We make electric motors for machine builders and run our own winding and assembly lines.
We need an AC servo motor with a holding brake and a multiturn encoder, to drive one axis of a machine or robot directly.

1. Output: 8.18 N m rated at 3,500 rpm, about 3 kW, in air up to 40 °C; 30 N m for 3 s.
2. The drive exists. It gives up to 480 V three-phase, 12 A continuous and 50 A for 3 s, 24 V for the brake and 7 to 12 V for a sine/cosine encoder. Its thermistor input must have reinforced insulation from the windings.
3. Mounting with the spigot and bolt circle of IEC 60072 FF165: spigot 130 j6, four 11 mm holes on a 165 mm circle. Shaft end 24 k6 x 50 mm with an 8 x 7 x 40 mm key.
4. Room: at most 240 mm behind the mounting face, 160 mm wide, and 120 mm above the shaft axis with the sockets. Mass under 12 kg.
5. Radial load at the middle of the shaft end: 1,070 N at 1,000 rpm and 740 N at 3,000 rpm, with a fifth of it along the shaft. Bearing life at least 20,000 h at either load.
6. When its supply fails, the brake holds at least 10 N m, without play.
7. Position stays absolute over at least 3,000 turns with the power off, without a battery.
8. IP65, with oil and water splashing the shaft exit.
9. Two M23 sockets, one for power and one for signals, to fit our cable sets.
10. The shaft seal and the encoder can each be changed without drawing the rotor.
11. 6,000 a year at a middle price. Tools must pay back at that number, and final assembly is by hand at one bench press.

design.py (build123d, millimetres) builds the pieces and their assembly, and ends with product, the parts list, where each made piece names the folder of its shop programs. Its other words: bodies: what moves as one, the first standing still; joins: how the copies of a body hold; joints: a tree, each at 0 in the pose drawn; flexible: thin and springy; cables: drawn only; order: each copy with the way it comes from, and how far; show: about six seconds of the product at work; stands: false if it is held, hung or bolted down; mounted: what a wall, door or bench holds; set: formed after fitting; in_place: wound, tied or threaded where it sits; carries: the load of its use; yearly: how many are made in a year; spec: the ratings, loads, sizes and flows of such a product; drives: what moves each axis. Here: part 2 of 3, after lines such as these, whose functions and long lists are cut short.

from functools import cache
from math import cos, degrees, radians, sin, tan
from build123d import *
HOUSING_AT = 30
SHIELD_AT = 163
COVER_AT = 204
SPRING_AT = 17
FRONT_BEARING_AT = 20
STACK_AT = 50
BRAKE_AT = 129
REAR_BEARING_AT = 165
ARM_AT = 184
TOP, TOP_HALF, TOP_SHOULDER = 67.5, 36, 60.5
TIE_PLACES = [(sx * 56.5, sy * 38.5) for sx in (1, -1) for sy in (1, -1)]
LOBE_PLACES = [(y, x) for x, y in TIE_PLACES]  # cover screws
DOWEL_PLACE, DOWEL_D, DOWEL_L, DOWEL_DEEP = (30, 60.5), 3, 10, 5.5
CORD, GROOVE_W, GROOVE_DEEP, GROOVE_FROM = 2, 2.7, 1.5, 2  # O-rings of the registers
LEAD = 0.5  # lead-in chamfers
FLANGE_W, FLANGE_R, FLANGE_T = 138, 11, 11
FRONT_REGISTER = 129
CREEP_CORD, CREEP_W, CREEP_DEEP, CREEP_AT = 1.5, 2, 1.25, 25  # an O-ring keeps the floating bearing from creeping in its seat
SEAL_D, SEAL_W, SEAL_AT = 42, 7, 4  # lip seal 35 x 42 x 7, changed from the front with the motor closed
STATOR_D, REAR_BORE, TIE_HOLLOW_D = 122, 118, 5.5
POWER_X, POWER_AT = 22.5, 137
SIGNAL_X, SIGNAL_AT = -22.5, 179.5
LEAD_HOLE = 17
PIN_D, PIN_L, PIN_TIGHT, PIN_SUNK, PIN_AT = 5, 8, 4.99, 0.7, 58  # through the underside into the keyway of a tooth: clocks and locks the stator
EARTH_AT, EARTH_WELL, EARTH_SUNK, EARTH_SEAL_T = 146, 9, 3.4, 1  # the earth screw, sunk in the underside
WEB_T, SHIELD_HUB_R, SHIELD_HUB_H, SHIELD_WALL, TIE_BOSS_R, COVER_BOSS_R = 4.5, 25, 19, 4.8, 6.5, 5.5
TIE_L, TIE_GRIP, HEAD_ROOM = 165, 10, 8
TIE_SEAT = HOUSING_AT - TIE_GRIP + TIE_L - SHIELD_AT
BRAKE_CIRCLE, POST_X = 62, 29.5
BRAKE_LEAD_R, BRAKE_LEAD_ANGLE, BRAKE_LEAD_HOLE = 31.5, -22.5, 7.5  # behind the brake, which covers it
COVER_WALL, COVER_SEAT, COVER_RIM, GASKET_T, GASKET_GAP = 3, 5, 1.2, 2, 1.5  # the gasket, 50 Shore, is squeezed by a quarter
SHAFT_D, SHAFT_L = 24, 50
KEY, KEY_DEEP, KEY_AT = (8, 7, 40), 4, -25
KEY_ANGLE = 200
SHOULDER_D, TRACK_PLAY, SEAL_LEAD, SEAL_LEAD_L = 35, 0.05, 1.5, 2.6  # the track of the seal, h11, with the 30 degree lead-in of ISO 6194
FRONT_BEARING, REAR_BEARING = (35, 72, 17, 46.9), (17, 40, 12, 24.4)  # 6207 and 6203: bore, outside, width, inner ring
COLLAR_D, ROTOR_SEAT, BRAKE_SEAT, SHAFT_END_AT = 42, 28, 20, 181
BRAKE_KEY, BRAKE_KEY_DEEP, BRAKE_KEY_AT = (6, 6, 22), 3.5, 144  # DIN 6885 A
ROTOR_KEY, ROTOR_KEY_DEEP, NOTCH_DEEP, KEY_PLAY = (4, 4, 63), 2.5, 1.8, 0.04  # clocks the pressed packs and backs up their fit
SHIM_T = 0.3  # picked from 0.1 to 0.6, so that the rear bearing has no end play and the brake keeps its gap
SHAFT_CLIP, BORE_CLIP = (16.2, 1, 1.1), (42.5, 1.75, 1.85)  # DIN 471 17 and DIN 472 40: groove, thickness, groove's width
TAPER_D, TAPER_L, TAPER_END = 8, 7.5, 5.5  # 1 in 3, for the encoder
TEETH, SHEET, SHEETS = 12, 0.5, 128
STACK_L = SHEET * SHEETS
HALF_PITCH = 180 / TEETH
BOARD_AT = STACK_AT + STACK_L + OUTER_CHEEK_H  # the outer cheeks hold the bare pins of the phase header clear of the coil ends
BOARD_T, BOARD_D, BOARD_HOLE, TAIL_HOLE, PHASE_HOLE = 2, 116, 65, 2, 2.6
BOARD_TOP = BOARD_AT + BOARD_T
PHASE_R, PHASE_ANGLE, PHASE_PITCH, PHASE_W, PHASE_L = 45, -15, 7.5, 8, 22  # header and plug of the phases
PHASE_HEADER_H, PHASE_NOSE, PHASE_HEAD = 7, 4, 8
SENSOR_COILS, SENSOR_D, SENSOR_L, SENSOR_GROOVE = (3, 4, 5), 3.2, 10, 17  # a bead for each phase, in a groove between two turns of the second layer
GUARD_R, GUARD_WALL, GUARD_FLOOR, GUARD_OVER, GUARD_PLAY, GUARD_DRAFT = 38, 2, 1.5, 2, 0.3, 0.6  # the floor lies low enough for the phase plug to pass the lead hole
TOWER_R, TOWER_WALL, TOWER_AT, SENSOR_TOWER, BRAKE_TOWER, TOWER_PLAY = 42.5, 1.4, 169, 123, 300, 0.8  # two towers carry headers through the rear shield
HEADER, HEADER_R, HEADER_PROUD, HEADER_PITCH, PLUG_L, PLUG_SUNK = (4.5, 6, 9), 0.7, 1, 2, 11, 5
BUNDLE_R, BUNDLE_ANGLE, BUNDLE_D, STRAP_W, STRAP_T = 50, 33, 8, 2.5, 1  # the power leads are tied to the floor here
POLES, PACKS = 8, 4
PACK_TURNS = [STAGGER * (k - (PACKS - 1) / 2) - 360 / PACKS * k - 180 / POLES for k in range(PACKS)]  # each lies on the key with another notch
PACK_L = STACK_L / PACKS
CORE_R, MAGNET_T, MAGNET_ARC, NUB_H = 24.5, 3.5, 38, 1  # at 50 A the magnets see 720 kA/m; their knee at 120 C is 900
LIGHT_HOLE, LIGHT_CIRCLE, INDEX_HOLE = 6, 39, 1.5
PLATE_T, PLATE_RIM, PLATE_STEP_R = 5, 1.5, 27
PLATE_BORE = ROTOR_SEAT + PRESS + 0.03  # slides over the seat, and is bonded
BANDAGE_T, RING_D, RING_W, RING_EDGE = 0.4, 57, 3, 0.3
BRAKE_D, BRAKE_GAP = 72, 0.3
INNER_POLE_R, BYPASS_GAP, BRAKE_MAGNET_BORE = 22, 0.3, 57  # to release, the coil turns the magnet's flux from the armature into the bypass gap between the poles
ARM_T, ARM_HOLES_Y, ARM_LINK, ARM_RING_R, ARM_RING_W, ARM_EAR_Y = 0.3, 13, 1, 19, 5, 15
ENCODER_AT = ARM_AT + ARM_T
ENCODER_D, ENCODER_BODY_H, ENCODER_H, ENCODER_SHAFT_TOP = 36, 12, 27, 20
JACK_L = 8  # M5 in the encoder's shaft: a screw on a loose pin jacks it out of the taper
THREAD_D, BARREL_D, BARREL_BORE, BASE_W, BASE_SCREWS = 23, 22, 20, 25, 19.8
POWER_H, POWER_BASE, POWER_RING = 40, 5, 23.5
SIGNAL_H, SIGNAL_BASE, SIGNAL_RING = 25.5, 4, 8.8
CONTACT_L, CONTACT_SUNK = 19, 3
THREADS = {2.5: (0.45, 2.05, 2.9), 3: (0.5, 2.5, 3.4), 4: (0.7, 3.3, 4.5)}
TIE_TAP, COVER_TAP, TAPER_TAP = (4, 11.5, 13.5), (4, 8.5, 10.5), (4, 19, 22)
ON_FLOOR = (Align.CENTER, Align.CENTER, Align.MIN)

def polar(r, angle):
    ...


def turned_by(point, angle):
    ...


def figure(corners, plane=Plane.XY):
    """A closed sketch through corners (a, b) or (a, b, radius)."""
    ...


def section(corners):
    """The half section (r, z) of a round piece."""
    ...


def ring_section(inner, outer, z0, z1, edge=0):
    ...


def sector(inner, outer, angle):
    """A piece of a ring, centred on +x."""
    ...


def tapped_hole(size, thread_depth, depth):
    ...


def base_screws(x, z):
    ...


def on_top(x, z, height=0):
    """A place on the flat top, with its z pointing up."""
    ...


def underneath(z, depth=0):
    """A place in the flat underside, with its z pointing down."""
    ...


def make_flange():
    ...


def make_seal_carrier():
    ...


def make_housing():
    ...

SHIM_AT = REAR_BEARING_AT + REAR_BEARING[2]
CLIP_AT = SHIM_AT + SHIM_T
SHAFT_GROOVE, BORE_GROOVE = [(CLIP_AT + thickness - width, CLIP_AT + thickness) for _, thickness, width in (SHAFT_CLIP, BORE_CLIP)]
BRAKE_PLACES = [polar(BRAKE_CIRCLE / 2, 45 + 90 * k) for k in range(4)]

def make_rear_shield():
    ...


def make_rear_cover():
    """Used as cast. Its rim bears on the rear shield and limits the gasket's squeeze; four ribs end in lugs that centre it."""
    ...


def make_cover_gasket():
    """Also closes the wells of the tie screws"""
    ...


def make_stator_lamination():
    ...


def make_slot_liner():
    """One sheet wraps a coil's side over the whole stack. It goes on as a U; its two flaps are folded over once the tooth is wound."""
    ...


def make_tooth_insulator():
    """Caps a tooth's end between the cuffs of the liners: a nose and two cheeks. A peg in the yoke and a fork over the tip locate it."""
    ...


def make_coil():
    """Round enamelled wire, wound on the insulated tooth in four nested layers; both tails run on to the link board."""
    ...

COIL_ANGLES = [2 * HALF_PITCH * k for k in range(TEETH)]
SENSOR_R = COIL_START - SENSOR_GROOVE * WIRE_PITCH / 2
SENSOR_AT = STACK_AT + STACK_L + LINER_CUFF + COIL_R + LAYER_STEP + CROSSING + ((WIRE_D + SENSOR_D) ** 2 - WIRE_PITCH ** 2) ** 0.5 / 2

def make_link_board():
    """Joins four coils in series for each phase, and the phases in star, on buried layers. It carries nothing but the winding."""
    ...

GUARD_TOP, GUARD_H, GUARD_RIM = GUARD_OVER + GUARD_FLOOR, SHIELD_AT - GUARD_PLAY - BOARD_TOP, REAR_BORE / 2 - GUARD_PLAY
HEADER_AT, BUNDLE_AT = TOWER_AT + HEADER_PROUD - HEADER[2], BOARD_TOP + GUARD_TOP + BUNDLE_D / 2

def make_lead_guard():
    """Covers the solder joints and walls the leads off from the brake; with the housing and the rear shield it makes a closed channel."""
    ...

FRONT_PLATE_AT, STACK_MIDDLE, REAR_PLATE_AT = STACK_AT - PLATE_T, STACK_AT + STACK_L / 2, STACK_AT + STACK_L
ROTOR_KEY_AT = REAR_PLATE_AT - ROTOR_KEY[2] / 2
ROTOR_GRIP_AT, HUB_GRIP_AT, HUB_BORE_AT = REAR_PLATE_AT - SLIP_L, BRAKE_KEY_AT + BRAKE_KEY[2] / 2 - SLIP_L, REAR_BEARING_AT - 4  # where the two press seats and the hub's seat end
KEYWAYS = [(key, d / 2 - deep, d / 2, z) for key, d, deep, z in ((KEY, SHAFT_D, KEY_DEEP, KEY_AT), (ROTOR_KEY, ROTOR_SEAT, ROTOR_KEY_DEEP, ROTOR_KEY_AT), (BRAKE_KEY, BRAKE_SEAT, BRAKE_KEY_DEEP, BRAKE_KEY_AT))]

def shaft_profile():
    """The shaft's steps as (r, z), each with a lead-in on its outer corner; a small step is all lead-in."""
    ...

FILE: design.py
def make_shaft():
    with BuildPart() as shaft:
        revolve(section([(0, -SHAFT_L), *shaft_profile(), (0, SHAFT_END_AT)]), Axis.Z)
        revolve(ring_section(SHAFT_CLIP[0] / 2, COLLAR_D, *SHAFT_GROOVE), Axis.Z, mode=Mode.SUBTRACT)
        revolve(section([(0, SHAFT_END_AT), (TAPER_D / 2, SHAFT_END_AT), (TAPER_END / 2, SHAFT_END_AT - TAPER_L), (TAPER_END / 2, SHAFT_END_AT - TAPER_L - 1), (0, SHAFT_END_AT - TAPER_L - 1)]), Axis.Z, mode=Mode.SUBTRACT)
        with Locations((0, 0, SHAFT_END_AT)):
            add(tapped_hole(*TAPER_TAP), mode=Mode.SUBTRACT)
        for (width, _, length), floor, _, at in KEYWAYS:
            with BuildSketch(Plane.YZ.offset(floor)):
                with Locations((0, at)):
                    SlotOverall(length, width, rotation=90)
            extrude(amount=width, mode=Mode.SUBTRACT)
    return shaft.part


def rotor_outline():
    """The rotor's rim, with a nub between each two magnets."""
    with BuildSketch() as rim:
        Circle(CORE_R)
        with PolarLocations(0, POLES, 180 / POLES):
            add(sector(CORE_R - 1, CORE_R + NUB_H, 360 / POLES - MAGNET_ARC - 0.5))
    return rim.sketch


LIGHT_PLACES = [polar(LIGHT_CIRCLE / 2, 360 / POLES * k) for k in range(POLES)]
INDEX_PLACE = polar(CORE_R - 3, 180 / POLES)  # marks the first pack's notch; each further pack is turned on by one notch


def rotor_bore():
    """With a notch for each pack's place on the key."""
    with BuildSketch() as bore:
        Circle(ROTOR_SEAT / 2)
        with Locations(*[Rot(0, 0, -turn) for turn in PACK_TURNS]):
            RectangleRounded(ROTOR_SEAT / 2 + NOTCH_DEEP, ROTOR_KEY[0] + KEY_PLAY, 0.25, align=(Align.MIN, Align.CENTER))
    return bore.sketch


def make_rotor_lamination():
    with BuildPart() as lamination:
        with BuildSketch():
            add(rotor_outline())
            add(rotor_bore(), mode=Mode.SUBTRACT)
            with Locations(*LIGHT_PLACES):
                Circle(LIGHT_HOLE / 2, mode=Mode.SUBTRACT)
            with Locations(INDEX_PLACE):
                Circle(INDEX_HOLE / 2, mode=Mode.SUBTRACT)
        extrude(amount=SHEET)
    return lamination.part


def make_magnet():
    with BuildPart() as magnet:
        extrude(sector(CORE_R + 0.03, CORE_R + MAGNET_T, MAGNET_ARC), PACK_L - 0.1, dir=(0, 0, 1))
    return magnet.part


PLATE_OUTSIDE = [(CORE_R + MAGNET_T, 0), (CORE_R + MAGNET_T, PLATE_RIM - 1), (PLATE_STEP_R, PLATE_RIM), (PLATE_STEP_R, PLATE_T - LEAD), (PLATE_STEP_R - LEAD, PLATE_T)]
PLATE_INSIDE = [(PLATE_BORE / 2 + LEAD, PLATE_T), (PLATE_BORE / 2, PLATE_T - LEAD), (PLATE_BORE / 2, LEAD), (PLATE_BORE / 2 + LEAD, 0)]


def make_end_plate():
    """Closes the magnet rows, carries the bandage's edge and takes the balancing cuts."""
    with BuildPart() as plate:
        revolve(section(PLATE_OUTSIDE + PLATE_INSIDE), Axis.Z)
    return plate.part


def make_bandage():
    half = [(r, STACK_L / 2 + z) for r, z in PLATE_OUTSIDE[1:3]] + [(PLATE_STEP_R, STACK_L / 2 + PLATE_T)]
    inside = [(r, -z) for r, z in reversed(half)] + half
    with BuildPart() as bandage:
        revolve(section(inside + [(r + BANDAGE_T, z) for r, z in reversed(inside)]), Axis.Z)
    return bandage.part


RING_BORE = 2 * (PLATE_STEP_R + BANDAGE_T) + 0.06  # goes over the wet band, and is cured with it


def make_securing_ring():
    with BuildPart() as ring:
        revolve(ring_section(RING_BORE / 2, RING_D / 2, 0, RING_W), Axis.Z)
        chamfer(ring.faces().sort_by(Axis.Z)[-1].edges(), RING_EDGE)
    return ring.part


def arm_outline():
    """A stiff ring, with two slender links along x to the encoder and two along y to the posts."""
    with BuildSketch() as arm:
        Circle(ARM_RING_R + ARM_RING_W)
        with Locations((0, ARM_EAR_Y)):
            Rectangle(2 * POST_X + ARM_LINK, ARM_RING_W, align=(Align.CENTER, Align.MIN))
        Circle(ARM_RING_R, mode=Mode.SUBTRACT)
        with GridLocations(2 * POST_X, 0, 2, 1):
            Circle(4)
            Rectangle(ARM_LINK, ARM_EAR_Y, align=(Align.CENTER, Align.MIN))
        with GridLocations(0, 2 * ARM_HOLES_Y, 1, 2):
            Circle(3.5)
            Rectangle(ARM_RING_R - 2, ARM_LINK, align=(Align.MIN, Align.CENTER))
        fillet(arm.vertices().filter_by(lambda v: abs(v.Y) > 1), 0.4)
    return arm.sketch


ARM_HOLES = [((sx * POST_X, 0), THREADS[3][2]) for sx in (1, -1)] + [((0, sy * ARM_HOLES_Y), THREADS[2.5][2]) for sy in (1, -1)]


def make_torque_arm():
    """A flat spring: stiff about the shaft, soft along and across it, so that run-out does not load the encoder"""
    with BuildPart() as arm:
        with BuildSketch():
            add(arm_outline())
            for place, d in ARM_HOLES:
                with Locations(place):
                    Circle(d / 2, mode=Mode.SUBTRACT)
        extrude(amount=ARM_T)
    return arm.part


# ---------------------------------------------------------------- bought pieces

def plain_ring(inner, outer, z0, z1, edge=0):
    with BuildPart() as ring:
        revolve(ring_section(inner, outer, z0, z1, edge), Axis.Z)
    return ring.part


def make_inner_ring(bore, outside, width, inner):
    with BuildPart() as ring:
        revolve(ring_section(bore / 2, inner / 2, 0, width, 0.3), Axis.Z)
        with Locations((0, 0, width / 2)):  # raceway
            Torus(inner / 2 + width / 6, width / 4, mode=Mode.SUBTRACT)
    return ring.part


def make_outer_ring(bore, outside, width, inner):
    """With its balls and seals."""
    with BuildPart() as ring:
        revolve(ring_section(inner / 2 + 0.1, outside / 2, 0, width, 0.3), Axis.Z)
        with Locations((0, 0, width / 2)):
            Torus(inner / 2 + width / 6, width / 4 - 0.02)
    return ring.part


def make_screw(d, length, head_d, head_h, key, button=False):
    with BuildPart() as screw:
        head = [(head_d / 2, 0.2), (head_d * 0.42, head_h * 0.65, head_h), (head_d * 0.22, head_h)] if button else [(head_d / 2, head_h - d / 10), (head_d / 2 - d / 10, head_h)]
        revolve(section([(0, -length), (d * 0.38, -length), (d / 2, d * 0.12 - length), (d / 2, 0), (head_d / 2, 0), *head, (0, head_h)]), Axis.Z)
        with BuildSketch(Plane.XY.offset(head_h)):
            RegularPolygon(key / 2, 6, major_radius=False)
        extrude(amount=-head_h * 0.55, mode=Mode.SUBTRACT)
    return screw.part


def make_key(width, height, length):
    with BuildPart() as key:
        with BuildSketch(Plane.YZ):
            SlotOverall(length, width, rotation=90)
        extrude(amount=height)
        chamfer(key.edges().group_by(Axis.X)[-1], 0.3)
    return key.part


def make_dowel(d, length):
    with BuildPart() as dowel:
        Cylinder(d / 2, length, align=ON_FLOOR)
        chamfer(dowel.edges().filter_by(GeomType.CIRCLE), 0.3)
    return dowel.part


def make_o_ring(bore, cord):
    with BuildPart() as ring:
        Torus((bore + cord) / 2, cord / 2)
    return ring.part


def make_circlip(groove, thickness, width, lug):
    """width and lug are positive on a shaft and negative in a bore."""
    r = groove / 2
    with BuildPart() as clip:
        with BuildSketch():
            Circle(max(r, r + width))
            Circle(min(r, r + width), mode=Mode.SUBTRACT)
            eyes = [polar(r + lug / 2 + lug / 40, side * degrees(abs(lug) / r)) for side in (1, -1)]
            with Locations(*eyes):
                Circle(abs(lug) / 2 - 0.05)
                Circle(abs(lug) / 5, mode=Mode.SUBTRACT)
            Polygon((0, 0), polar(2 * r, -degrees(abs(lug) / r) * 0.6), polar(2 * r, degrees(abs(lug) / r) * 0.6), mode=Mode.SUBTRACT)
        extrude(amount=thickness)
    return clip.part


def make_wave_spring():
    """Four waves, 4.6 high when free; it presses with about 95 N."""
    strip, height = 0.6, FRONT_BEARING_AT - SPRING_AT + 0.2
    waves = [Edge.make_spline([(*polar(r, a), (height - strip) * (1 + cos(radians(4 * a))) / 2) for a in range(0, 360, 15)], periodic=True) for r in (32, 35.5)]
    with BuildPart() as spring:
        add(Solid.extrude(Face.make_surface_from_curves(*waves), (0, 0, strip)))
    return spring.part


def make_shaft_seal():
    """Its main lip faces the oil or water outside; the second lip, at its back, keeps the grease between them."""
    shaft, outside = SHOULDER_D / 2, SEAL_D / 2 + 0.1
    with BuildPart() as seal:
        revolve(section([(shaft - 0.1, SEAL_W), (outside - 0.4, SEAL_W), (outside, SEAL_W - 0.4), (outside, 0), (outside - 1.1, 0), (outside - 1.1, SEAL_W - 1.5), (shaft + 1.4, SEAL_W - 1.5),
                         (shaft + 1.6, 1.5), (shaft + 0.5, 1.5), (shaft - 0.2, 2.5), (shaft + 0.5, SEAL_W - 2), (shaft + 0.5, SEAL_W - 1), (shaft - 0.1, SEAL_W - 0.3)]), Axis.Z)
    return seal.part


BRAKE_L = SHIELD_AT - BRAKE_AT
HUB_FLANGE, BRAKE_SPRING_T, ARMATURE_T, BACK_PLATE_T, BRAKE_MAGNET_T = 4, 0.5, 4, 7, 3
POLE_FACE = HUB_FLANGE + BRAKE_SPRING_T + ARMATURE_T + BRAKE_GAP
POLE_BACK = BRAKE_L - BACK_PLATE_T - BRAKE_MAGNET_T


def make_brake_hub():
    end, step = REAR_BEARING_AT - BRAKE_AT, HUB_BORE_AT - BRAKE_AT + 0.5
    with BuildPart() as hub:
        revolve(section([(BRAKE_SEAT / 2 + LEAD, 0), (28, 0), (28, HUB_FLANGE), (15, HUB_FLANGE), (15, step - 2), (12, step + 1), (12, end),
                         (REAR_BEARING[0] / 2 + 0.5, end), (REAR_BEARING[0] / 2 + 0.5, step), (BRAKE_SEAT / 2, step), (BRAKE_SEAT / 2, LEAD)]), Axis.Z)
        Box(BRAKE_SEAT / 2 + 2.8, BRAKE_KEY[0] + 0.02, step - 5, align=(Align.MIN, Align.CENTER, Align.MIN), mode=Mode.SUBTRACT)
    return hub.part


def make_brake_spring():
    return plain_ring(20, 28, HUB_FLANGE, HUB_FLANGE + BRAKE_SPRING_T)


def make_brake_armature():
    return plain_ring(17, BRAKE_D / 2, POLE_FACE - BRAKE_GAP - ARMATURE_T, POLE_FACE - BRAKE_GAP, 0.3)


def make_brake_outer_pole():
    with BuildPart() as pole:
        revolve(section([(32, POLE_FACE), (BRAKE_D / 2, POLE_FACE), (BRAKE_D / 2, POLE_BACK), (INNER_POLE_R + BYPASS_GAP, POLE_BACK), (INNER_POLE_R + BYPASS_GAP, POLE_BACK - 3), (32, POLE_BACK - 3)]), Axis.Z)
    return pole.part


def make_brake_coil():
    """820 turns of 0.3 wire, 34 ohm."""
    return plain_ring(INNER_POLE_R, 32, POLE_FACE + 1, POLE_BACK - 3)


def make_brake_magnet():
    """NdFeB N35SH, magnetised along the axis."""
    return plain_ring(BRAKE_MAGNET_BORE / 2, BRAKE_D / 2 - 0.5, POLE_BACK, POLE_BACK + BRAKE_MAGNET_T)


def make_brake_inner_pole():
    """Its back plate screws to the rear shield, and its pilot is the shoulder of the rear bearing."""
    pilot, back = REAR_BEARING[1] / 2 - 0.01, BRAKE_L - BACK_PLATE_T
    with BuildPart() as pole:
        revolve(section([(16, POLE_FACE), (INNER_POLE_R, POLE_FACE), (INNER_POLE_R, back), (BRAKE_D / 2, back), (BRAKE_D / 2, BRAKE_L), (pilot, BRAKE_L),
                         (pilot, REAR_BEARING_AT - BRAKE_AT - 0.3), (pilot - 0.3, REAR_BEARING_AT - BRAKE_AT), (16, REAR_BEARING_AT - BRAKE_AT)]), Axis.Z)
        with Locations(*BRAKE_PLACES):
            Hole(4 / 2)
    return pole.part


DISC_Z, SOCKET_Z = 9.5, ENCODER_BODY_H + 4.2


def make_encoder_body():
    with BuildPart() as body:
        revolve(section([(TAPER_D / 2 + 0.03, 0.5), (ENCODER_D / 2, 0.5), (ENCODER_D / 2, ENCODER_BODY_H - 3), (ENCODER_D / 2 - 1, ENCODER_BODY_H - 3), (ENCODER_D / 2 - 1, ENCODER_BODY_H),
                         (15, ENCODER_BODY_H), (15, DISC_Z - 1.5), (TAPER_D / 2 + 0.03, DISC_Z - 1.5)]), Axis.Z)
        with GridLocations(0, 2 * ARM_HOLES_Y, 1, 2):
            Cylinder(3, 1, align=ON_FLOOR)
            Hole(2.5 / 2, depth=6)
    return body.part


def make_encoder_shaft():
    mouth, hole = SHAFT_END_AT - ENCODER_AT, 4.3 / 2
    with BuildPart() as shaft:
        revolve(section([(hole, mouth - TAPER_L), (TAPER_END / 2, mouth - TAPER_L), (TAPER_D / 2, mouth), (TAPER_D / 2, -1), (6, -1), (6, 0.45), (TAPER_D / 2, 0.45), (TAPER_D / 2, DISC_Z - 1.45),
                         (6, DISC_Z - 1.45), (6, DISC_Z), (TAPER_D / 2, DISC_Z), (TAPER_D / 2, ENCODER_SHAFT_TOP), (hole, ENCODER_SHAFT_TOP)]), Axis.Z)
        with Locations((0, 0, ENCODER_SHAFT_TOP)):
            Hole(5 / 2, depth=JACK_L)
    return shaft.part


def make_code_disc():
    return plain_ring(TAPER_D / 2, 14, DISC_Z, DISC_Z + 1)


def make_encoder_board():
    """With its optical chip over the disc, its line driver, the turn counter's gearbox and the socket."""
    top = ENCODER_BODY_H + 1.2
    with BuildPart() as board:
        revolve(ring_section(5, ENCODER_D / 2 - 1.1, ENCODER_BODY_H, top), Axis.Z)
        with Locations((0, -11, ENCODER_BODY_H - 1)):
            Box(6, 5, 1, align=ON_FLOOR)
        with Locations((10.5, 2, top), (-10.5, 2, top)):
            Box(5, 6, 1.5, align=ON_FLOOR)
        with Locations((0, -10, top)):
            Box(16, 8, 8, align=ON_FLOOR)
        with Locations((0, 11.5, top)):
            Box(14, 7, 6, align=ON_FLOOR)
        with Locations((0, 13, SOCKET_Z)):
            Box(12, 6, 4, mode=Mode.SUBTRACT)
    return board.part


def make_encoder_cap():
    r = ENCODER_D / 2
    with BuildPart() as cap:
        revolve(section([(r - 1, ENCODER_BODY_H - 3), (r, ENCODER_BODY_H - 3), (r, ENCODER_H, 1.5), (4.5, ENCODER_H), (4.5, ENCODER_H - 1), (r - 1, ENCODER_H - 1, 0.5)]), Axis.Z)
        with Locations((0, r, SOCKET_Z)):
            Box(13, 8, 5, mode=Mode.SUBTRACT)
    return cap.part


def make_encoder_plug():
    with BuildPart() as plug:
        with Locations((0, 15, SOCKET_Z)):
            Box(12, 10, 4)
    return plug.part


LUG_T, LUG_NUT, LUG_BEND, LUG_FROM, LUG_END = 0.8, 4, 15, 4, 10  # the tongue is bent up from the bore


def make_earth_lug():
    """A ring terminal with a captive nut, as it beds on the bare bore; its z points at the motor's axis."""
    tongue = Pos(LUG_FROM, 0, 0.2) * Rot(0, -LUG_BEND, 0)
    with BuildPart() as lug:
        Cylinder(4.5, LUG_T, align=ON_FLOOR)
        with BuildSketch(Plane.XY.offset(LUG_T)):
            RegularPolygon(7 / 2, 6, major_radius=False, rotation=30)
        extrude(amount=LUG_NUT)
        with Locations(tongue * Pos(2, 0, 0)):
            Box(5, 3.6, LUG_T, align=ON_FLOOR)
        with Locations(tongue * Location((LUG_END - 3, 0, 1.9), (0, 90, 0))):
            Cylinder(1.8, 6)
        with Locations(Location((0, 0, REAR_BORE / 2), (90, 0, 0))):
            Cylinder(REAR_BORE / 2, 10, mode=Mode.INTERSECT)
        Hole(4 / 2)
    return lug.part


def make_ptc_sensor():
    """A bead in two shrunk sleeves, with its leads at z = 0."""
    with BuildPart() as sensor:
        with Locations((0, 0, -SENSOR_L)):
            Cylinder(SENSOR_D / 2, SENSOR_L, align=ON_FLOOR)
        fillet(sensor.edges().sort_by(Axis.Z)[0], 1.2)
    return sensor.part


def make_header(key):
    """Two poles on leads; key is 1 or -1, the side of its key slot."""
    with BuildPart() as header:
        Box(*HEADER, align=ON_FLOOR)
        fillet(header.edges().filter_by(Axis.Z), HEADER_R)
        with Locations((0, 0, HEADER[2] - PLUG_SUNK)):
            Box(3.3, 4.8, PLUG_SUNK, align=ON_FLOOR, mode=Mode.SUBTRACT)
            with Locations((2, key * 1.2, 0)):
                Box(1, 1.4, PLUG_SUNK, align=ON_FLOOR, mode=Mode.SUBTRACT)
    return header.part


def make_plug(key):
    with BuildPart() as plug:
        Box(3.3, 4.8, PLUG_L, align=ON_FLOOR)
        with Locations((1.9, key * 1.2, 0)):
            Box(0.6, 1.2, PLUG_L, align=ON_FLOOR)
    return plug.part


def phase_nose():
    """One corner is cut off as a key."""
    x, y = PHASE_W / 2 - 1, PHASE_L / 2 - 1
    return figure([(-x, -y), (x, -y), (x, y - 2), (x - 2, y), (-x, y)])


def make_phase_header():
    with BuildPart() as header:
        with BuildSketch():
            RectangleRounded(PHASE_W, PHASE_L, 0.5)
        extrude(amount=PHASE_HEADER_H)
        extrude(Pos(0, 0, PHASE_HEADER_H - PHASE_NOSE) * phase_nose(), PHASE_NOSE, dir=(0, 0, 1), mode=Mode.SUBTRACT)
        with Locations((0, 0, -BOARD_T - 0.3)), GridLocations(0, PHASE_PITCH, 1, 3):
            Cylinder(PHASE_HOLE / 2 - 0.1, BOARD_T + 0.3, align=ON_FLOOR)
    return header.part


def make_phase_plug():
    """Its leads leave at one end, so that it passes end first through the hole under the power connector."""
    with BuildPart() as plug:
        with BuildSketch():
            RectangleRounded(PHASE_W, PHASE_L, 0.5)
        extrude(amount=PHASE_HEAD)
        extrude(phase_nose(), PHASE_NOSE, dir=(0, 0, -1))
    return plug.part


def make_cable_tie():
    """Round the bundle, whose middle is its origin, and under the guard's floor."""
    def loop(grow):
        side, low = BUNDLE_D / 2 + grow, -BUNDLE_D / 2 - GUARD_FLOOR - grow
        return section([(-side, low, grow), (side, low, grow), (side, side, side - 0.5), (-side, side, side - 0.5)])
    with BuildPart() as tie:
        extrude(loop(STRAP_T), STRAP_W / 2, both=True)
        with Locations((0, 0, BUNDLE_D / 2 + 2)):
            Box(4.5, 4.5, 3.5)
        extrude(loop(0), STRAP_W, both=True, mode=Mode.SUBTRACT)
    return tie.part


BASE_RING, VIBRATION_RING = (19, 1.5), (21, 1.5)


def make_connector_shell(height, base, ring, pedestal):
    """A straight M23 receptacle; the power one stands on a pedestal with fluted corners."""
    barrel, crest, thread_top = BARREL_D / 2, THREAD_D / 2, height - 3.6
    thread = [point for k in range(8) for point in ((barrel, thread_top - 8 + k), (crest, thread_top - 7.6 + k), (crest, thread_top - 7.4 + k))]
    with BuildPart() as shell:
        with BuildSketch():
            RectangleRounded(BASE_W, BASE_W, 1)
        extrude(amount=base)
        with BuildSketch(Plane.XY.offset(base)):
            if pedestal:
                RectangleRounded(BASE_W, BASE_W, 1)
            else:
                Circle(crest)
            with GridLocations(BASE_W + 1, BASE_W + 1, 2, 2):
                RectangleRounded(11.6, 11.6, 2.7, mode=Mode.SUBTRACT)
        extrude(amount=ring - VIBRATION_RING[1] / 2 - base)
        revolve(section([(0, -1.5), (LEAD_HOLE / 2 - 0.1, -1.5), (LEAD_HOLE / 2 - 0.1, 1), (barrel, 1), *thread, (barrel, thread_top), (barrel, height - LEAD), (barrel - LEAD, height), (0, height)]), Axis.Z)
        revolve(section([(0, -2), (7.6, -2), (7.6, height - CONTACT_L), (BARREL_BORE / 2, height - CONTACT_L), (BARREL_BORE / 2, height), (0, height)]), Axis.Z, mode=Mode.SUBTRACT)
        revolve(ring_section(BASE_RING[0] / 2, BASE_RING[0] / 2 + 2, 0, 1.15), Axis.Z, mode=Mode.SUBTRACT)
        revolve(ring_section(VIBRATION_RING[0] / 2, BASE_W, ring - VIBRATION_RING[1] / 2, ring + VIBRATION_RING[1] / 2), Axis.Z, mode=Mode.SUBTRACT)
        with GridLocations(BASE_SCREWS, BASE_SCREWS, 2, 2):
            Hole(THREADS[2.5][2] / 2)
    return shell.part


POWER_CONTACTS = [polar(5, a) for a in (135, 45, 225, 315)]  # U, V, W and earth
BRAKE_CONTACTS = [polar(6, a) for a in (0, 90, 180, 270)]  # two for the brake, two spare
SIGNAL_CONTACTS = [polar(6, 40 * k) for k in range(9)] + [polar(2.4, 120 * k) for k in range(3)]


def make_insert(contacts):
    """Holds the contacts and lines the shell up to its rim."""
    with BuildPart() as insert:
        revolve(section([(0, -CONTACT_L), (BARREL_BORE / 2, -CONTACT_L), (BARREL_BORE / 2, 0), (BARREL_BORE / 2 - 0.6, 0), (BARREL_BORE / 2 - 0.6, -10), (0, -10)]), Axis.Z)
        with Locations((*polar(BARREL_BORE / 2 - 1, 270), -10)):  # key
            Box(2, 1.4, 7, align=ON_FLOOR)
        for places, d in contacts:
            with Locations(*places):
                Hole(d / 2)
    return insert.part


def make_contact(d):
    with BuildPart() as contact:
        with Locations((0, 0, -CONTACT_SUNK - CONTACT_L)):
            Cylinder(d / 2, CONTACT_L, align=ON_FLOOR)
        fillet(contact.edges().sort_by(Axis.Z)[-1], d * 0.4)
    return contact.part


# ---------------------------------------------------------------- places

MOTOR = Location(Plane((0, 0, FLANGE_W / 2), x_dir=(-1, 0, 0), z_dir=(0, 1, 0)))
ROTOR = MOTOR * Rot(0, 0, KEY_ANGLE)
POWER, SIGNAL = MOTOR * on_top(POWER_X, POWER_AT), MOTOR * on_top(SIGNAL_X, SIGNAL_AT)
GROOVE_MIDDLE = GROOVE_FROM + GROOVE_W / 2
FLIP = Rot(180, 0, 0)
EARTH_LUG = underneath(EARTH_AT, TOP - REAR_BORE / 2) * FLIP
PLUG_AT = HEADER_AT + HEADER[2] - PLUG_SUNK


def at(z, x=0, y=0):
    return MOTOR * Pos(x, y, z)


def on_shaft(z, turn=0):
    return ROTOR * Rot(0, 0, turn) * Pos(0, 0, z)


def on_stator(angle, z, r=0):
    return MOTOR * Rot(0, 0, angle) * Pos(r, 0, z)


if __name__ == "__main__":
    stator_lamination, insulator, coil, liner, sensor = make_stator_lamination(), make_tooth_insulator(), make_coil(), make_slot_liner(), make_ptc_sensor()
    rotor_lamination, magnet, end_plate, securing_ring, dowel = make_rotor_lamination(), make_magnet(), make_end_plate(), make_securing_ring(), make_dowel(DOWEL_D, DOWEL_L)
    tie_screw, cover_screw, brake_screw = make_screw(4, TIE_L, 7, 4, 3), make_screw(4, 12, 7, 4, 3), make_screw(4, 10, 7, 4, 3)
    post_screw, arm_screw = make_screw(3, 6, 5.5, 3, 2.5), make_screw(2.5, 5, 4.7, 1.4, 1.5, button=True)
    power_screw, signal_screw = make_screw(2.5, 10, 4.7, 1.4, 1.5, button=True), make_screw(2.5, 8, 4.7, 1.4, 1.5, button=True)

    base_seal, vibration_ring, thick_contact, thin_contact = make_o_ring(*BASE_RING), make_o_ring(*VIBRATION_RING), make_contact(2), make_contact(1)
    assembly = Compound(children=[
        at(0) * make_flange(),  # Flange-1
        at(0) * make_seal_carrier(),  # Seal carrier-1
        at(HOUSING_AT) * make_housing(),  # Housing-1
        at(SHIELD_AT) * make_rear_shield(),  # Rear shield-1
        at(COVER_AT) * make_rear_cover(),  # Rear cover-1
        at(HOUSING_AT - GROOVE_MIDDLE) * make_o_ring(FRONT_REGISTER - 2 * GROOVE_DEEP, CORD),  # Flange O-ring-1
        at(CREEP_AT) * make_o_ring(FRONT_BEARING[1] - CREEP_CORD / 3, CREEP_CORD),  # Bearing O-ring-1
        at(SHIELD_AT - GROOVE_MIDDLE) * make_o_ring(REAR_BORE - 2 * GROOVE_DEEP, CORD),  # Shield O-ring-1
        at(COVER_AT) * make_cover_gasket(),  # Cover gasket-1
        *[at(z - DOWEL_L / 2, *DOWEL_PLACE) * dowel for z in (HOUSING_AT, SHIELD_AT)],  # Dowel
        *[at(SHIELD_AT + TIE_SEAT, *place) * tie_screw for place in TIE_PLACES],  # Tie screw
        *[at(COVER_AT + COVER_SEAT, *place) * cover_screw for place in LOBE_PLACES],  # Cover screw
        MOTOR * underneath(PIN_AT, PIN_SUNK + PIN_L) * make_dowel(PIN_D, PIN_L),  # Stator pin-1
        at(SEAL_AT) * make_shaft_seal(),  # Shaft seal-1
        at(SPRING_AT - 0.1) * make_wave_spring(),  # Wave spring-1
        at(FRONT_BEARING_AT) * make_outer_ring(*FRONT_BEARING),  # Front bearing outer-1
        at(REAR_BEARING_AT) * make_outer_ring(*REAR_BEARING),  # Rear bearing outer-1
        at(SHIM_AT) * plain_ring(16, REAR_BEARING[1] / 2 - 0.05, 0, SHIM_T),  # Bore shim-1
        at(CLIP_AT) * make_circlip(*BORE_CLIP[:2], -3.9, -5.8),  # Bore circlip-1
        *[on_stator(a, STACK_AT + k * SHEET) * stator_lamination for a in COIL_ANGLES for k in range(SHEETS)],  # Stator lamination
        *[end * insulator for a in COIL_ANGLES for end in (on_stator(a, STACK_AT) * FLIP, on_stator(a, STACK_AT + STACK_L))],  # Tooth insulator
        *[on_stator(a, STACK_MIDDLE) * coil for a in COIL_ANGLES],  # Coil
        *[on_stator(a, STACK_MIDDLE) * side * liner for a in COIL_ANGLES for side in (Pos(), FLIP)],  # Slot liner
        at(BOARD_AT) * make_link_board(),  # Link board-1
        on_stator(PHASE_ANGLE, BOARD_TOP, PHASE_R) * make_phase_header(),  # Phase header-1
        on_stator(PHASE_ANGLE, BOARD_TOP + PHASE_HEADER_H, PHASE_R) * make_phase_plug(),  # Phase plug-1
        at(BOARD_TOP) * make_lead_guard(),  # Lead guard-1
        *[on_stator(COIL_ANGLES[k], SENSOR_AT, SENSOR_R) * Location((0, SENSOR_L / 2, 0), (-90, 0, 0)) * sensor for k in SENSOR_COILS],  # PTC sensor
        on_stator(SENSOR_TOWER, HEADER_AT, TOWER_R) * make_header(1),  # Sensor header-1
        on_stator(SENSOR_TOWER, PLUG_AT, TOWER_R) * make_plug(1),  # Sensor plug-1
        on_stator(BRAKE_TOWER, HEADER_AT, TOWER_R) * make_header(-1),  # Brake header-1
        on_stator(BRAKE_TOWER, PLUG_AT, TOWER_R) * make_plug(-1),  # Brake plug-1
        on_stator(BUNDLE_ANGLE, BUNDLE_AT, BUNDLE_R) * make_cable_tie(),  # Cable tie-1
        on_shaft(0) * make_shaft(),  # Shaft-1
        on_shaft(KEY_AT) * Pos(SHAFT_D / 2 - KEY_DEEP, 0, 0) * make_key(*KEY),  # Shaft key-1
        on_shaft(ROTOR_KEY_AT) * Pos(ROTOR_SEAT / 2 - ROTOR_KEY_DEEP, 0, 0) * make_key(*ROTOR_KEY),  # Rotor key-1
        on_shaft(BRAKE_KEY_AT) * Pos(BRAKE_SEAT / 2 - BRAKE_KEY_DEEP, 0, 0) * make_key(*BRAKE_KEY),  # Brake key-1
        on_shaft(FRONT_BEARING_AT) * make_inner_ring(*FRONT_BEARING),  # Front bearing inner-1
        on_shaft(REAR_BEARING_AT) * make_inner_ring(*REAR_BEARING),  # Rear bearing inner-1
        on_shaft(SHIM_AT) * plain_ring(REAR_BEARING[0] / 2 + 0.05, 12, 0, SHIM_T),  # Shaft shim-1
        on_shaft(CLIP_AT) * make_circlip(*SHAFT_CLIP[:2], 2.3, 3.8),  # Shaft circlip-1
        *[on_shaft(STACK_AT + k * SHEET, PACK_TURNS[k * PACKS // SHEETS]) * rotor_lamination for k in range(SHEETS)],  # Rotor lamination
        *[on_shaft(STACK_AT + pack * PACK_L + 0.05, PACK_TURNS[pack] + 360 / POLES * k) * magnet for pack in range(PACKS) for k in range(POLES)],  # Magnet
        *[end * end_plate for end in (on_shaft(STACK_AT) * FLIP, on_shaft(REAR_PLATE_AT))],  # End plate
        on_shaft(STACK_MIDDLE) * make_bandage(),  # Bandage-1
        *[end * securing_ring for end in (on_shaft(FRONT_PLATE_AT), on_shaft(REAR_PLATE_AT + PLATE_T) * FLIP)],  # Securing ring
        on_shaft(BRAKE_AT) * make_brake_hub(),  # Brake hub-1
        on_shaft(BRAKE_AT) * make_brake_spring(),  # Brake ring spring-1
        on_shaft(BRAKE_AT) * make_brake_armature(),  # Brake armature-1
        at(BRAKE_AT) * make_brake_outer_pole(),  # Brake outer pole-1
        at(BRAKE_AT) * make_brake_coil(),  # Brake coil-1
        at(BRAKE_AT) * make_brake_magnet(),  # Brake magnet-1
        at(BRAKE_AT) * make_brake_inner_pole(),  # Brake inner pole-1
        *[at(SHIELD_AT + WEB_T, *place) * brake_screw for place in BRAKE_PLACES],  # Brake screw
        MOTOR * EARTH_LUG * make_earth_lug(),  # Earth lug-1
        MOTOR * underneath(EARTH_AT, EARTH_SUNK) * plain_ring(4.1 / 2, 8.5 / 2, 0, EARTH_SEAL_T),  # Earth washer-1
        MOTOR * underneath(EARTH_AT, EARTH_SUNK - EARTH_SEAL_T) * make_screw(4, 12, 7.6, 2.2, 2.5, button=True),  # Earth screw-1
        at(ARM_AT) * make_torque_arm(),  # Torque arm-1
        *[at(ENCODER_AT, sx * POST_X) * post_screw for sx in (1, -1)],  # Post screw
        *[at(ARM_AT, 0, sy * ARM_HOLES_Y) * FLIP * arm_screw for sy in (1, -1)],  # Arm screw
        at(ENCODER_AT) * make_encoder_body(),  # Encoder body-1
        at(ENCODER_AT) * make_encoder_board(),  # Encoder board-1
        at(ENCODER_AT) * make_encoder_cap(),  # Encoder cap-1
        at(ENCODER_AT) * make_encoder_plug(),  # Encoder plug-1
        on_shaft(ENCODER_AT) * make_encoder_shaft(),  # Encoder shaft-1
        on_shaft(ENCODER_AT) * make_code_disc(),  # Code disc-1
        on_shaft(ENCODER_AT + ENCODER_SHAFT_TOP) * make_screw(4, 40, 7, 4, 3),  # Encoder screw-1
        POWER * make_connector_shell(POWER_H, POWER_BASE, POWER_RING, True),  # Power connector-1
        POWER * Pos(0, 0, POWER_H) * make_insert([(POWER_CONTACTS, 2), (BRAKE_CONTACTS, 1)]),  # Power insert-1
        *[POWER * Pos(x, y, POWER_H) * thick_contact for x, y in POWER_CONTACTS],  # Power contact
        *[POWER * Pos(x, y, POWER_H) * thin_contact for x, y in BRAKE_CONTACTS],  # Brake contact
        SIGNAL * make_connector_shell(SIGNAL_H, SIGNAL_BASE, SIGNAL_RING, False),  # Signal connector-1
        SIGNAL * Pos(0, 0, SIGNAL_H) * make_insert([(SIGNAL_CONTACTS, 1)]),  # Signal insert-1
        *[SIGNAL * Pos(x, y, SIGNAL_H) * thin_contact for x, y in SIGNAL_CONTACTS],  # Signal contact
        *[place * vibration_ring for place in (POWER * Pos(0, 0, POWER_RING), SIGNAL * Pos(0, 0, SIGNAL_RING))],  # Vibration ring
        *[place * Pos(0, 0, 0.575) * base_seal for place in (POWER, SIGNAL)],  # Base seal
        *[MOTOR * on_top(x, z, POWER_BASE) * power_screw for x, z in base_screws(POWER_X, POWER_AT)],  # Power screw
        *[MOTOR * on_top(x, z, SIGNAL_BASE) * signal_screw for x, z in base_screws(SIGNAL_X, SIGNAL_AT)],  # Signal screw
    ])

# ---------------------------------------------------------------- wiring and product

FRONT, REAR, UP, DOWN = [0, -1, 0], [0, 1, 0], [0, 0, 1], [0, 0, -1]


def point(x, y, z):
    return [round(v, 2) for v in (MOTOR * Pos(x, y, z)).position]


def way(x, y, z):
    return [round(v, 3) for v in Vector(-x, z, y).normalized()]


def names(piece, count, first=1):
    return [f"{piece}-{k}" for k in range(first, first + count)]


def put(copies, side=None, travel=0):
    step = {"put": [copies] if isinstance(copies, str) else copies}
    return {**step, "from": side, "travel": travel} if side else step


def made(folder, material, finish):
    return {"folder": folder, "material": material, "finish": finish}


def bought(name, material, finish, grams, **more):
    return {"bought": name, "material": material, "finish": finish, "grams": grams, **more}


def tapped(d, places, z0, z1):
    return [{"male": False, "d": d, "pitch": THREADS[d][0], "from": [*p, z0], "to": [*p, z1]} for p in places]


def stack(sheets):
    return [put(sheets[0]), *[put(sheet, REAR, 2 * SHEET) for sheet in sheets[1:]]]


def beside(k):
    """A tooth comes in from outside and is pushed sideways onto its neighbour's tongue."""
    return {"put": [f"@tooth {k + 1}"], "path": [[v * travel for v in way(*polar(1, COIL_ANGLES[k] + angle), 0)] for travel, angle in ((3, 90 - HALF_PITCH), (35, 0))]}


def lead(d, colour, *spots):
    """A wire through spots (place, direction), given in the motor's own coordinates."""
    return {"d": d, "finish": f"{colour} plastic", "through": [["frame", point(*place), way(*direction)] for place, direction in spots]}


def around(r, angle, z, turn=1):
    """A spot of a wire that runs round the axis."""
    return (*polar(r, angle), z), (*polar(1, angle + 90 * turn), 0)


def outward(r, angle, z, turn=1):
    """A spot of a wire that runs away from the axis, or toward it."""
    return (*polar(r, angle), z), (*polar(turn, angle), 0)


def from_power(contact, lane):
    """From a contact down through the housing and into the cable tie; lane is the wire's place in the bundle, outward and rearward."""
    tail = (POWER_X + contact[0], TOP + POWER_H - CONTACT_SUNK - CONTACT_L, POWER_AT - contact[1])
    return (tail, (0, -1, 0)), ((POWER_X - 1.5 + lane[0], TOP - 3, BUNDLE_AT + 1 + lane[1]), (0, -1, 0)), around(BUNDLE_R + lane[0], BUNDLE_ANGLE, BUNDLE_AT + lane[1], -1)


def in_tower(angle, side, z, turn=1):
    """A spot of one of the two wires of a tower's header or plug."""
    return (*turned_by((TOWER_R, side * HEADER_PITCH / 2), angle), z), (0, 0, turn)


def at_bead(k, level, side, turn):
    """A lead of a bead: along the valley beside its coil, out between two cheeks and round to that side; with turn -1 it comes the other way."""
    angle, valley, z = COIL_ANGLES[SENSOR_COILS[k]], COIL_ANGLES[SENSOR_COILS[k]] + HALF_PITCH, SENSOR_AT + 0.6 * level
    return [((*turned_by((SENSOR_R, SENSOR_L / 2), angle), z), (*polar(turn, angle + 90), 0)), outward(SENSOR_R + 6, valley, z, turn), outward(RIM_LANE - 3.5, valley, z, turn),
            around(RIM_LANE, valley + 3.6 * side, z, side * turn)][::turn]


def up_the_tower(side):
    """From the rim of the winding through the notch, across the channel and up to the PTC header."""
    def spot(r, z, across, up):
        return (*turned_by((r, side * HEADER_PITCH / 2), SENSOR_TOWER), z), (*polar(across, SENSOR_TOWER), up)
    return spot(RIM_LANE, BOARD_TOP, 0, 1), spot(RIM_LANE, BOARD_TOP + GUARD_TOP, 0, 1), spot(TOWER_R + 7, BUNDLE_AT + 4, -1, 0.3), in_tower(SENSOR_TOWER, side, BUNDLE_AT + 12), in_tower(SENSOR_TOWER, side, HEADER_AT)


def into_signal(contact):
    x, z = SIGNAL_X + contact[0], SIGNAL_AT - contact[1]
    return ((x, TOP - 14, z), (0, 1, 0)), ((x, TOP + SIGNAL_H - CONTACT_SUNK - CONTACT_L, z), (0, 1, 0))


def signal_loop(side):
    """From the PTC plug round a loop that leaves slack for plugging it."""
    x, y = polar(TOWER_R, SENSOR_TOWER)
    return (in_tower(SENSOR_TOWER, side, PLUG_AT + PLUG_L), ((x - 8, y - side, SIGNAL_AT + 10 - side), (-1, 0, 0)), ((x - 15 + side, y + 4, SIGNAL_AT + 2), (0, 0.6, -1)),
            ((x - 7, y + 11, SIGNAL_AT - 3.5 + side), (1, 0.3, 0)))


BRAKE = "permanent magnet holding brake 12 N m, 24 V 17 W"
ENCODER = "multiturn sin/cos encoder 36 mm, 128 periods, 4096 turns, 7 to 12 V, taper shaft with jack thread M5"
FRONT_BEARING_NAME = "ball bearing 6207-2RZ C3, 35 x 72 x 17, C 27 kN"
POWER_SOCKET = "M23 power receptacle, straight, 8 contacts, 630 V 30 A"
SIGNAL_SOCKET = "M23 signal receptacle, straight, 12 contacts, 160 V 7 A"
PLATING, BLACK = "#d6d6b8 metal", "#2c2c2e paint"
TOOTH_STACKS = [names("Stator lamination", SHEETS, 1 + k * SHEETS) for k in range(TEETH)]
ROTOR_PACKS = [names("Rotor lamination", SHEETS // PACKS, 1 + k * SHEETS // PACKS) for k in range(PACKS)]
MAGNET_ROWS = [names("Magnet", POLES, 1 + k * POLES) for k in range(PACKS)]
BRAKE_TURNING = ["Brake hub-1", "Brake ring spring-1", "Brake armature-1"]
BRAKE_FIXED = ["Brake inner pole-1", "Brake magnet-1", "Brake outer pole-1", "Brake coil-1"]
ENCODER_TURNING = ["Encoder shaft-1", "Code disc-1"]
ENCODER_FIXED = ["Encoder body-1", "Encoder board-1", "Encoder cap-1"]
PLUG_TOP = (20, ENCODER_AT + SOCKET_Z)
PHASE_LANES, EARTH_LANE, BRAKE_LANES = [(-1.35, -1.35), (1.35, -1.35), (-1.35, 1.35)], (1.35, 1.35), [(3.2, 0), (3.2, -3.2)]
RIM_LANE, OUTER_LANE = REAR_BORE / 2 - 1.4, BUNDLE_R + 4
LUG_MOUTH = EARTH_LUG * Pos(LUG_FROM, 0, 0.2) * Rot(0, -LUG_BEND, 0) * Pos(LUG_END, 0, 1.9)
PRESSED_SHEETS = round((ROTOR_GRIP_AT - LEAD - STACK_AT) / SHEET)

# Rails, all from the drive in its cabinet, which also holds the fuses and limits the current:
#   U, V, W: up to 480 V, 12 A at stall, 50 A for 3 s; power contacts 1 to 3, leads of 1.5 mm2, phase plug, link board, coils, star point.
#   Earth: power contact 4, a lead of 1.5 mm2, the lug on its own screw in the housing; bare joint faces carry it on to flange and rear shield.
#   Brake: 24 V 0.7 A from the drive's brake output; brake contacts 1 and 2, header on the lower tower, the brake's plug. Without current it holds; it is drawn released.
#   Encoder: 7 to 12 V 60 mA, ground, sine, cosine and RS-485 pairs; signal contacts 1 and 3 to 9, the encoder's plug.
#   PTC chain: 2.5 V from the drive's thermistor input; signal contacts 2 and 11, plug and header on the upper tower, three beads in series.
#     Beads and leads have reinforced insulation, and touch no copper of the link board.
#   The stop button cuts the drive (safe torque off), which then drops the brake.
CABLES = [
    *[lead(2.6, colour, *from_power(contact, (r, z)), ((*turned_by((PHASE_R + r, PHASE_L / 2), PHASE_ANGLE), BOARD_TOP + PHASE_HEADER_H + PHASE_HEAD / 2 + z), (*polar(1, PHASE_ANGLE - 90), 0)))
      for colour, (r, z), contact in zip(("black", "brown", "grey"), PHASE_LANES, POWER_CONTACTS)],
    lead(2.6, "#6fae2a", *from_power(POWER_CONTACTS[3], EARTH_LANE), around(OUTER_LANE, 0, EARTH_AT - 3, -1), around(OUTER_LANE, -40, EARTH_AT, -1),
         (tuple(LUG_MOUTH.position), (*polar(-1, LUG_BEND), 0))),
    *[lead(1.4, colour, *from_power(contact, lane), around(OUTER_LANE + 1, 0, BUNDLE_AT + lane[1] + 1, -1), around(OUTER_LANE, -32, BUNDLE_AT + lane[1] + 1, -1),
           ((*turned_by((TOWER_R + 5, side * HEADER_PITCH / 2), BRAKE_TOWER), BUNDLE_AT + 4 + side), (*polar(-1, BRAKE_TOWER), 0.8)), in_tower(BRAKE_TOWER, side, BUNDLE_AT + 15), in_tower(BRAKE_TOWER, side, HEADER_AT))
      for colour, contact, lane, side in zip(("red", "blue"), BRAKE_CONTACTS, BRAKE_LANES, (1, -1))],
    *[lead(1.4, colour, *[((*polar(BRAKE_LEAD_R + side, BRAKE_LEAD_ANGLE), z), (0, 0, 1)) for z in (SHIELD_AT, PLUG_AT + PLUG_L)],
           around((BRAKE_LEAD_R + TOWER_R) / 2 + side, (BRAKE_LEAD_ANGLE + BRAKE_TOWER - 360) / 2, PLUG_AT + 2 * PLUG_L, -1), in_tower(BRAKE_TOWER, side, PLUG_AT + PLUG_L, -1))
      for colour, side in (("red", 1), ("blue", -1))],
    lead(1, "white", *at_bead(0, 1, 1, 1), around(RIM_LANE, SENSOR_TOWER - 7, SENSOR_AT + 0.6), *up_the_tower(-1)),
    lead(1, "white", *at_bead(0, -1, 1, 1), *at_bead(1, -1, -1, -1)),
    lead(1, "white", *at_bead(1, 1, 1, 1), *at_bead(2, -1, -1, -1)),
    lead(1, "white", *at_bead(2, 1, -1, 1), *[around(RIM_LANE, SENSOR_TOWER + ahead, SENSOR_AT + 1.8, -1) for ahead in (22, 7)], *up_the_tower(1)),
    *[lead(1, "white", *signal_loop(side), *into_signal(SIGNAL_CONTACTS[k])) for side, k in ((1, 1), (-1, 10))],
    *[lead(1, colour, ((4.4 - 1.25 * k, *PLUG_TOP), (0, 1, 0)), *into_signal(contact))
      for k, (colour, contact) in enumerate(zip(("red", "blue", "white", "brown", "pink", "black", "grey", "#7a3fa0"), [SIGNAL_CONTACTS[n] for n in (0, 2, 8, 3, 7, 4, 6, 5)]))],
]

product = {
    "name": "AC servo motor with holding brake and multiturn encoder",
    "yearly": 6000,
    "pieces": {
        "Flange": made("flange", "aluminium A356", "aluminium"),
        "Seal carrier": made("seal_carrier", "aluminium A380", "black paint"),
        "Housing": made("housing", "aluminium 6063-T6", BLACK),
        "Rear shield": made("rear_shield", "aluminium A380", BLACK),
        "Rear cover": made("rear_cover", "aluminium A380", "#1560a8 paint"),
        "Cover gasket": made("cover_gasket", "rubber NBR", "black rubber"),
        "Stator lamination": made("stator_lamination", "electrical steel M400-50A", "steel"),
        "Tooth insulator": made("tooth_insulator", "PA6-GF30 V0", "#e8e0c8 plastic"),
        "Coil": {**made("coil", "copper", "copper"), "flexible": True},  # soft while it is wound onto the tooth, stiff once it is set in resin
        "Slot liner": {**made("slot_liner", "PET", "#f2ead0 plastic"), "set": True},
        "Lead guard": made("lead_guard", "PA6-GF30 V0", "black plastic"),
        "Link board": made("link_board", "FR4", "green plastic"),
        "Shaft": made("shaft", "steel C45", "steel"),
        "Rotor lamination": made("rotor_lamination", "electrical steel M400-50A", "steel"),
        "End plate": made("end_plate", "aluminium 6061-T6", "aluminium"),
        "Securing ring": made("securing_ring", "stainless steel 304", "stainless steel"),
        "Torque arm": made("torque_arm", "stainless spring steel 301", "stainless steel"),
        "Magnet": bought("NdFeB arc magnet N42UH, R28 x R24.5 x 16", "NdFeB", "nickel", 7.2),
        "Bandage": bought("glass fibre band with epoxy, 0.4 thick", "glass fibre", "#c9bd7a plastic", 10, flexible=True),  # limp while it is wound, hard once cured
        "PTC sensor": bought("PTC thermistor bead 130 C, DIN 44082, reinforced insulation 4 kV", "epoxy", "#3050b0 plastic", 0.2),
        "Sensor header": bought("keyed wire connector, header with 2 crimp terminals, pitch 2, coding A", "PA6", "white plastic", 0.2),
        "Sensor plug": bought("keyed wire connector, plug with 2 crimp terminals, pitch 2, coding A", "PA6", "white plastic", 0.2),
        "Brake header": bought("keyed wire connector, header with 2 crimp terminals, pitch 2, coding B, 3 A", "PA6", "black plastic", 0.2),
        "Brake plug": bought("keyed wire connector, plug with 2 crimp terminals, pitch 2, coding B, 3 A", "PA6", "black plastic", 0.2),
        "Phase header": bought("keyed board connector, header with 3 solder terminals, pitch 7.5, 630 V 30 A, 150 C", "PPS-GF40", "black plastic", 3),
        "Phase plug": bought("keyed board connector, latching plug with 3 crimp terminals, pitch 7.5, 630 V 30 A, 150 C", "PPS-GF40", "black plastic", 4),
        "Front bearing inner": bought(FRONT_BEARING_NAME, "bearing steel 100Cr6", "steel", 90),
        "Front bearing outer": bought(FRONT_BEARING_NAME, "bearing steel 100Cr6", "steel", 200),
        "Rear bearing inner": {"bought": "BEARING 6203"},  # sealed and greased, with clearance C3
        "Rear bearing outer": {"bought": "BEARING 6203"},
        "Wave spring": bought("wave spring washer 64 x 71 x 0.6, 4.6 high when free", "spring steel", "blackened steel", 3.5, flexible=True),
        "Bore circlip": bought("circlip DIN 472 40 x 1.75", "spring steel", "blackened steel", 5, flexible=True),
        "Shaft circlip": bought("circlip DIN 471 17 x 1", "spring steel", "blackened steel", 1, flexible=True),
        "Bore shim": bought(f"shim ring 32 x 40 x {SHIM_T}", "steel", "steel", 1),
        "Shaft shim": bought(f"shim ring DIN 988 17 x 24 x {SHIM_T}", "steel", "steel", 0.5),
        "Shaft seal": bought("radial shaft seal with two lips, 35 x 42 x 7 FKM", "rubber FKM", "black rubber", 5),
        "Flange O-ring": {"bought": "ORING 126x2"},
        "Bearing O-ring": {"bought": "ORING 71.5x1.5"},
        "Shield O-ring": {"bought": "ORING 115x2"},
        "Base seal": {"bought": "ORING 19x1.5"},
        "Vibration ring": {"bought": "ORING 21x1.5"},
        "Shaft key": bought("parallel key DIN 6885 A 8 x 7 x 40", "steel C45", "steel", 17),
        "Rotor key": bought("parallel key A 4 x 4 x 63", "steel C45", "steel", 8),
        "Brake key": bought("parallel key DIN 6885 A 6 x 6 x 22", "steel C45", "steel", 6),
        "Dowel": {"bought": "ISO2338 3x10"},
        "Stator pin": {"bought": "ISO2338 5x8", "finish": "stainless steel"},
        "Brake hub": bought(BRAKE, "steel", "steel", 155),
        "Brake ring spring": bought(BRAKE, "spring steel", "blackened steel", 5),
        "Brake armature": bought(BRAKE, "steel", "steel", 99),
        "Brake outer pole": bought(BRAKE, "steel", "zinc steel", 140),
        "Brake coil": bought(BRAKE, "copper", "copper", 105),
        "Brake magnet": bought(BRAKE, "NdFeB", "nickel", 32),
        "Brake inner pole": bought(BRAKE, "steel", "zinc steel", 285, threads=tapped(4, BRAKE_PLACES, BRAKE_L, BRAKE_L - BACK_PLATE_T)),
        "Encoder body": bought(ENCODER, "aluminium", "aluminium", 28, threads=tapped(2.5, [(0, ARM_HOLES_Y), (0, -ARM_HOLES_Y)], 0, 6)),
        "Encoder board": bought(ENCODER, "FR4", "green plastic", 9),
        "Encoder cap": bought(ENCODER, "PA6", "black plastic", 4),
        "Encoder shaft": bought(ENCODER, "stainless steel", "stainless steel", 9),
        "Code disc": bought(ENCODER, "glass", "#404048 plastic", 1.5),
        "Encoder plug": bought("keyed plug, 8 poles, pitch 1.25", "PA6", "white plastic", 0.5),
        "Power connector": bought(POWER_SOCKET, "zinc", PLATING, 62),
        "Power insert": bought(POWER_SOCKET, "PA6", "white plastic", 4),
        "Power contact": bought(POWER_SOCKET, "brass", "gold", 0.5),
        "Brake contact": bought(POWER_SOCKET, "brass", "gold", 0.1),
        "Signal connector": bought(SIGNAL_SOCKET, "zinc", PLATING, 24),
        "Signal insert": bought(SIGNAL_SOCKET, "PA6", "#6e1c08 plastic", 4),
        "Signal contact": bought(SIGNAL_SOCKET, "brass", "gold", 0.1),
        "Cable tie": bought("cable tie 2.5 x 100, heat stabilised", "PA66", "black plastic", 0.2, flexible=True),
        "Earth lug": bought("ring terminal with captive lock nut M4, for 1.5 mm2", "copper", "tin", 1.8, threads=tapped(4, [(0, 0)], 0, LUG_T + LUG_NUT)),
        "Earth washer": bought("bonded sealing washer M4, 8.5 x 1", "stainless steel", "stainless steel", 0.3),
        "Earth screw": {"bought": "ISO7380 M4x12", "finish": "stainless steel"},
        "Tie screw": bought(f"motor tie bolt M4 x {TIE_L}, socket head, 10.9", "steel", "zinc steel", 17.5, threads=[{"male": True, "d": 4, "pitch": 0.7, "from": [0, 0, 20 - TIE_L], "to": [0, 0, -TIE_L]}]),
        "Cover screw": {"bought": "ISO4762 M4x12", "finish": "stainless steel"},
        "Brake screw": {"bought": "ISO4762 M4x10"},
        "Encoder screw": {"bought": "ISO4762 M4x40"},
        "Post screw": {"bought": "ISO4762 M3x6"},
        "Arm screw": {"bought": "ISO7380 M2.5x5"},
        "Power screw": {"bought": "ISO7380 M2.5x10", "finish": "stainless steel"},
        "Signal screw": {"bought": "ISO7380 M2.5x8", "finish": "stainless steel"},
    },
    "bodies": {
        "frame": ["Flange-1"],
        "rotor": ["Shaft-1", "Shaft key-1", "Rotor key-1", "Brake key-1", "Front bearing inner-1", "Rear bearing inner-1", "Shaft shim-1", "Shaft circlip-1", "Bandage-1", "Encoder screw-1",
                  *names("End plate", 2), *names("Securing ring", 2), *sum(ROTOR_PACKS + MAGNET_ROWS, []), *BRAKE_TURNING, *ENCODER_TURNING],
    },
    "joins": [
        ["Seal carrier-1", "Flange-1", "press"],  # with sealing compound in the seat
        ["Shaft seal-1", "Seal carrier-1", "press"], ["Dowel-1", "Flange-1", "press"], ["Dowel-2", "Rear shield-1", "press"],
        *[[a, b, "glue"] for sheets in TOOTH_STACKS + ROTOR_PACKS for a, b in zip(sheets, sheets[1:])],  # by their bonding varnish
        *[[TOOTH_STACKS[k - 1][n], TOOTH_STACKS[k][n], "weld"] for k in range(TEETH) for n in (SHEETS // 4, SHEETS * 3 // 4)],
        *[[sheets[-1], "Housing-1", "glue"] for sheets in TOOTH_STACKS],
        ["Stator pin-1", "Housing-1", "press"],  # with sealing compound
        # the resin of the impregnation bonds insulators, coils, liners, beads and guard
        *[[f"Tooth insulator-{2 * k + n + 1}", TOOTH_STACKS[k][-n], "glue"] for k in range(TEETH) for n in (0, 1)],
        *[[f"Coil-{k + 1}", f"Tooth insulator-{2 * k + n + 1}", "glue"] for k in range(TEETH) for n in (0, 1)],
        *[[f"Slot liner-{2 * k + n + 1}", f"Tooth insulator-{2 * k + 2}", "glue"] for k in range(TEETH) for n in (0, 1)],
        *[[f"PTC sensor-{k + 1}", f"Coil-{coil + 1}", "glue"] for k, coil in enumerate(SENSOR_COILS)], ["Lead guard-1", "Link board-1", "glue"],
        *[[part, "Link board-1", "solder"] for part in [*names("Coil", TEETH), "Phase header-1"]],
        # plugs and headers are held by their own latches
        *[[f"{kind} plug-1", f"{kind} header-1", "press"] for kind in ("Sensor", "Brake", "Phase")], ["Encoder plug-1", "Encoder board-1", "press"],
        ["Sensor header-1", "Lead guard-1", "press"], ["Brake header-1", "Lead guard-1", "press"], ["Cable tie-1", "Lead guard-1", "tie"],
        *[[key, "Shaft-1", "press"] for key in ("Shaft key-1", "Rotor key-1", "Brake key-1")],  # tapped into keyways N9, drawn size on size
        *[[part, "Shaft-1", "press"] for part in ["Front bearing inner-1", "Rear bearing inner-1", "Brake hub-1", *names("Rotor lamination", PRESSED_SHEETS)]],
        *[[plate, "Shaft-1", "glue"] for plate in names("End plate", 2)],
        *[[magnet, pack[len(pack) // 2], "glue"] for row, pack in zip(MAGNET_ROWS, ROTOR_PACKS) for magnet in row],  # over the whole pack
        *[[part, "Bandage-1", "glue"] for part in names("End plate", 2) + names("Securing ring", 2)],
        ["Encoder screw-1", "Shaft-1", "glue"],  # medium thread locker, which every screw but the earth screw has
    ],
    "joints": [{"name": "shaft", "type": "hinge", "on": "frame", "moves": "rotor", "at": point(0, 0, FRONT_BEARING_AT), "axis": FRONT}],
    "drives": [{"joint": "shaft", "by": ["Coil-1", "Magnet-1"], "rated": 8.18, "peak": 30, "speed": 3500 * 6, "brake": True}],
    "cables": CABLES,
